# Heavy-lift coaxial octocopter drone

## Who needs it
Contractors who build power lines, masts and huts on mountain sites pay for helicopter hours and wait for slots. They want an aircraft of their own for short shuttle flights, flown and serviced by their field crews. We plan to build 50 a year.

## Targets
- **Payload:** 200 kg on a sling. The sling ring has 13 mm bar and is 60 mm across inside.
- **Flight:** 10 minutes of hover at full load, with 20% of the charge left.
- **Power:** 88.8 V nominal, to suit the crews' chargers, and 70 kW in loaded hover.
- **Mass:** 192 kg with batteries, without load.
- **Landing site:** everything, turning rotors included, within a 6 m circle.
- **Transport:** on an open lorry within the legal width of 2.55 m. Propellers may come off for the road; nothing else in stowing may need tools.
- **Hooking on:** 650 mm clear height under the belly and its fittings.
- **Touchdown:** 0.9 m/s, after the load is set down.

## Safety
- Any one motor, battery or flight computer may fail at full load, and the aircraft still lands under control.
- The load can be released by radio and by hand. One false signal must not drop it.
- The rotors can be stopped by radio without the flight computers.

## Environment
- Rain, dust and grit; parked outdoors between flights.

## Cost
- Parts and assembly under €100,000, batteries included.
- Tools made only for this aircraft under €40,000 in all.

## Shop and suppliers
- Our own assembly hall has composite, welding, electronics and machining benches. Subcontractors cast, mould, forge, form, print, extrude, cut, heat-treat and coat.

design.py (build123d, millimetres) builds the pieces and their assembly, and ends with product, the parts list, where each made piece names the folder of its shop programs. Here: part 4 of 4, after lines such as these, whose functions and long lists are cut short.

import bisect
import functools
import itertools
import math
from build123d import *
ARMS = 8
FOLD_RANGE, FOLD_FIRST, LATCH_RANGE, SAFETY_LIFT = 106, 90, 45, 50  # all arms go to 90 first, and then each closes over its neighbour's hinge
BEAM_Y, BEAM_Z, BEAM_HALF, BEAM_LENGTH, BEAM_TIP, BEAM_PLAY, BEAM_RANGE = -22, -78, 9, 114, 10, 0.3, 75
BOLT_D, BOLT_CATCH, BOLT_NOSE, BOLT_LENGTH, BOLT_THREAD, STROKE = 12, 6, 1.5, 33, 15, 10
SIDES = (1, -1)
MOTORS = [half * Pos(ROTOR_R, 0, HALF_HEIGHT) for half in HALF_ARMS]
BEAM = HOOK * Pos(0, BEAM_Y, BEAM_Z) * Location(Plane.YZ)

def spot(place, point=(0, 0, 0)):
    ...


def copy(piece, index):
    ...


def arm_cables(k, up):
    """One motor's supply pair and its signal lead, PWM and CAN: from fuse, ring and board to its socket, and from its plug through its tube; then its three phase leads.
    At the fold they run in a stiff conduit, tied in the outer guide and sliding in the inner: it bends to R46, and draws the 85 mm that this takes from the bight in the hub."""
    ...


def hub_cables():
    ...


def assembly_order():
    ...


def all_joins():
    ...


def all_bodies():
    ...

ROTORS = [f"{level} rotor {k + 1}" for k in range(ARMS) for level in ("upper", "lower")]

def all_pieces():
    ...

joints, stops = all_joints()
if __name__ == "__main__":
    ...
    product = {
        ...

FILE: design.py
        "pieces": all_pieces(),
        "bodies": all_bodies(),
        "joins": all_joins(),
        "tolerances": {"together": [["Root block", plate] for plate in ("Top plate", "Bottom plate")]},
        # A folded arm is held by its safety pin, moved to the knuckles, and its blades are turned along it and strapped. For the road the one-piece propellers come off, and it is 2.51 m wide.
        "joints": joints,
        "stops": stops,
        "drives": [*({"joint": rotor, "by": [copy("Stator", m), copy("Magnet ring", m)], "rated": 24, "peak": 40, "speed": 13900} for m, rotor in enumerate(ROTORS)),
                   {"joint": "release", "by": ["Release actuator-1", "Actuator rod-1"], "rated": 500, "peak": 700, "speed": 35}],
        "tools": [{"on": "Load beam-1", "at": spot(BEAM, (-BEAM_Y, BEAM_HALF, 0)), "payload_kg": 200}],
        "carries": [{"on": ["Load beam-1"], "newtons": 1962}],
        # Lift. At 420 kg a pair gives 52.5 kgf: 1700 rpm, 21.5 N m and 3.8 kW at each shaft, or 50 A at 87%. At 40 N m and 2320 rpm a pair gives 98 kgf, and a motor draws 137 A at 82 V.
        # 88.8 V (100.8 V full): each pack through its own 70 mm2 silicone lead, 350 A fuse, contactor and stud to the plus ring, and by its own lead and stud to the minus ring;
        #   195 A a pack in loaded hover, 260 A with one pack lost, or 286 A at 2000 m, and 480 A for seconds. No pole is tied to the frame. A pack's outlet is dead until its enable input is fed.
        #   Each motor has its own 125 A fuse, socket and 16 mm2 silicone pair, and three AWG 8 phase leads (sensorless; no brakes or encoders).
        # 12 V 10 A, twice: a converter on a pack's fused auxiliary outlet, which is live once the pack is switched on, feeds each of the hub board's two channels, and every branch has a fuse of its own.
        #   Each channel makes 5 V 3 A for one flight controller and its radio (1.5 A). The first also feeds searchlight, load pin and camera, and through the camera's Ethernet lead the video transmitter (1.4 A together).
        # Stop: each channel's loop runs through two contacts of the stop button, one contact of each stop receiver, a latch and a diode to the four contactor coils (0.3 A and a fuse each). No processor holds them.
        #   Either loop alone keeps them shut. The button, on the ground, or either receiver alone opens both loops; each receiver reports its link, and each loop has leads of its own.
        #   The latches then stay off until the pilot sends a start from outside the rotors, and take it only if the mirror contacts show all four contactors open.
        # Pre-charge: a contactor's make contact passes its coil's 12 V on to its own pack's enable input. So it closes on a dead lead, and only then does the pack pre-charge the controllers and switch on.
        #   A stop takes the enable away too: behind a welded contactor the pack's own switch cuts the rotors.
        # Release (3 A): each channel has two switches in series. Its stop receiver arms the first, from the stop loop, and its flight controller closes the second; a stop disarms it.
        #   The flight controller reads the point between them, which shows a switch that has failed shut, and the actuator's end switch and the beam sensor in series, which show the hook shut and bolted.
        # Commands: each speed controller has a PWM line of its own and one CAN bus, 500 kbit/s. The upper ones have PWM from flight controller 1 and bus 1, the lower ones from 2 and bus 2; both are on both buses.
        #   So either commands all sixteen, and a crushed lead costs its own rotor and one bus, whose other seven go on by PWM. Packs, load pin, camera and searchlight are on bus 3. Antennas and radios plug into the flight controllers.
        # Each lead but those with lugs ends in a keyed plug, drawn as the cable's end; the ties that lace the thin leads to ribs and plates are left out
        "cables": [line for k in range(ARMS) for up in SIDES for line in arm_cables(k, up)] + hub_cables(),
        "order": assembly_order(),
        "show": [{"move": {rotor: 1440 for rotor in ROTORS}, "seconds": 2.4, "steady": True},
                 {"move": {**{rotor: 1620 for rotor in ROTORS}, "release": STROKE}, "seconds": 0.3, "steady": True},
                 {"move": {**{rotor: 1800 for rotor in ROTORS}, "load beam": BEAM_RANGE}, "seconds": 0.3, "steady": True},
                 {"move": {**{rotor: 1890 for rotor in ROTORS}, "load beam": 0}, "seconds": 0.5},
                 {"move": {"release": 0, **{f"safety pin {k + 1}": SAFETY_LIFT for k in range(ARMS)}}, "seconds": 0.4},
                 {"move": {f"latch {k + 1}": LATCH_RANGE for k in range(ARMS)}, "seconds": 0.4},
                 {"move": {f"fold {k + 1}": FOLD_RANGE for k in range(ARMS)}, "seconds": 1.6}],
        "spec": {"grams": 192000, "volts": 88.8, "watts": 70000,
                 "loads": [{"on": "Motor block-1", "newtons": 960, "way": [0, 0, 1], "at": spot(MOTORS[0])}, {"joint": "latch 1", "newtons": 250}]},
    }
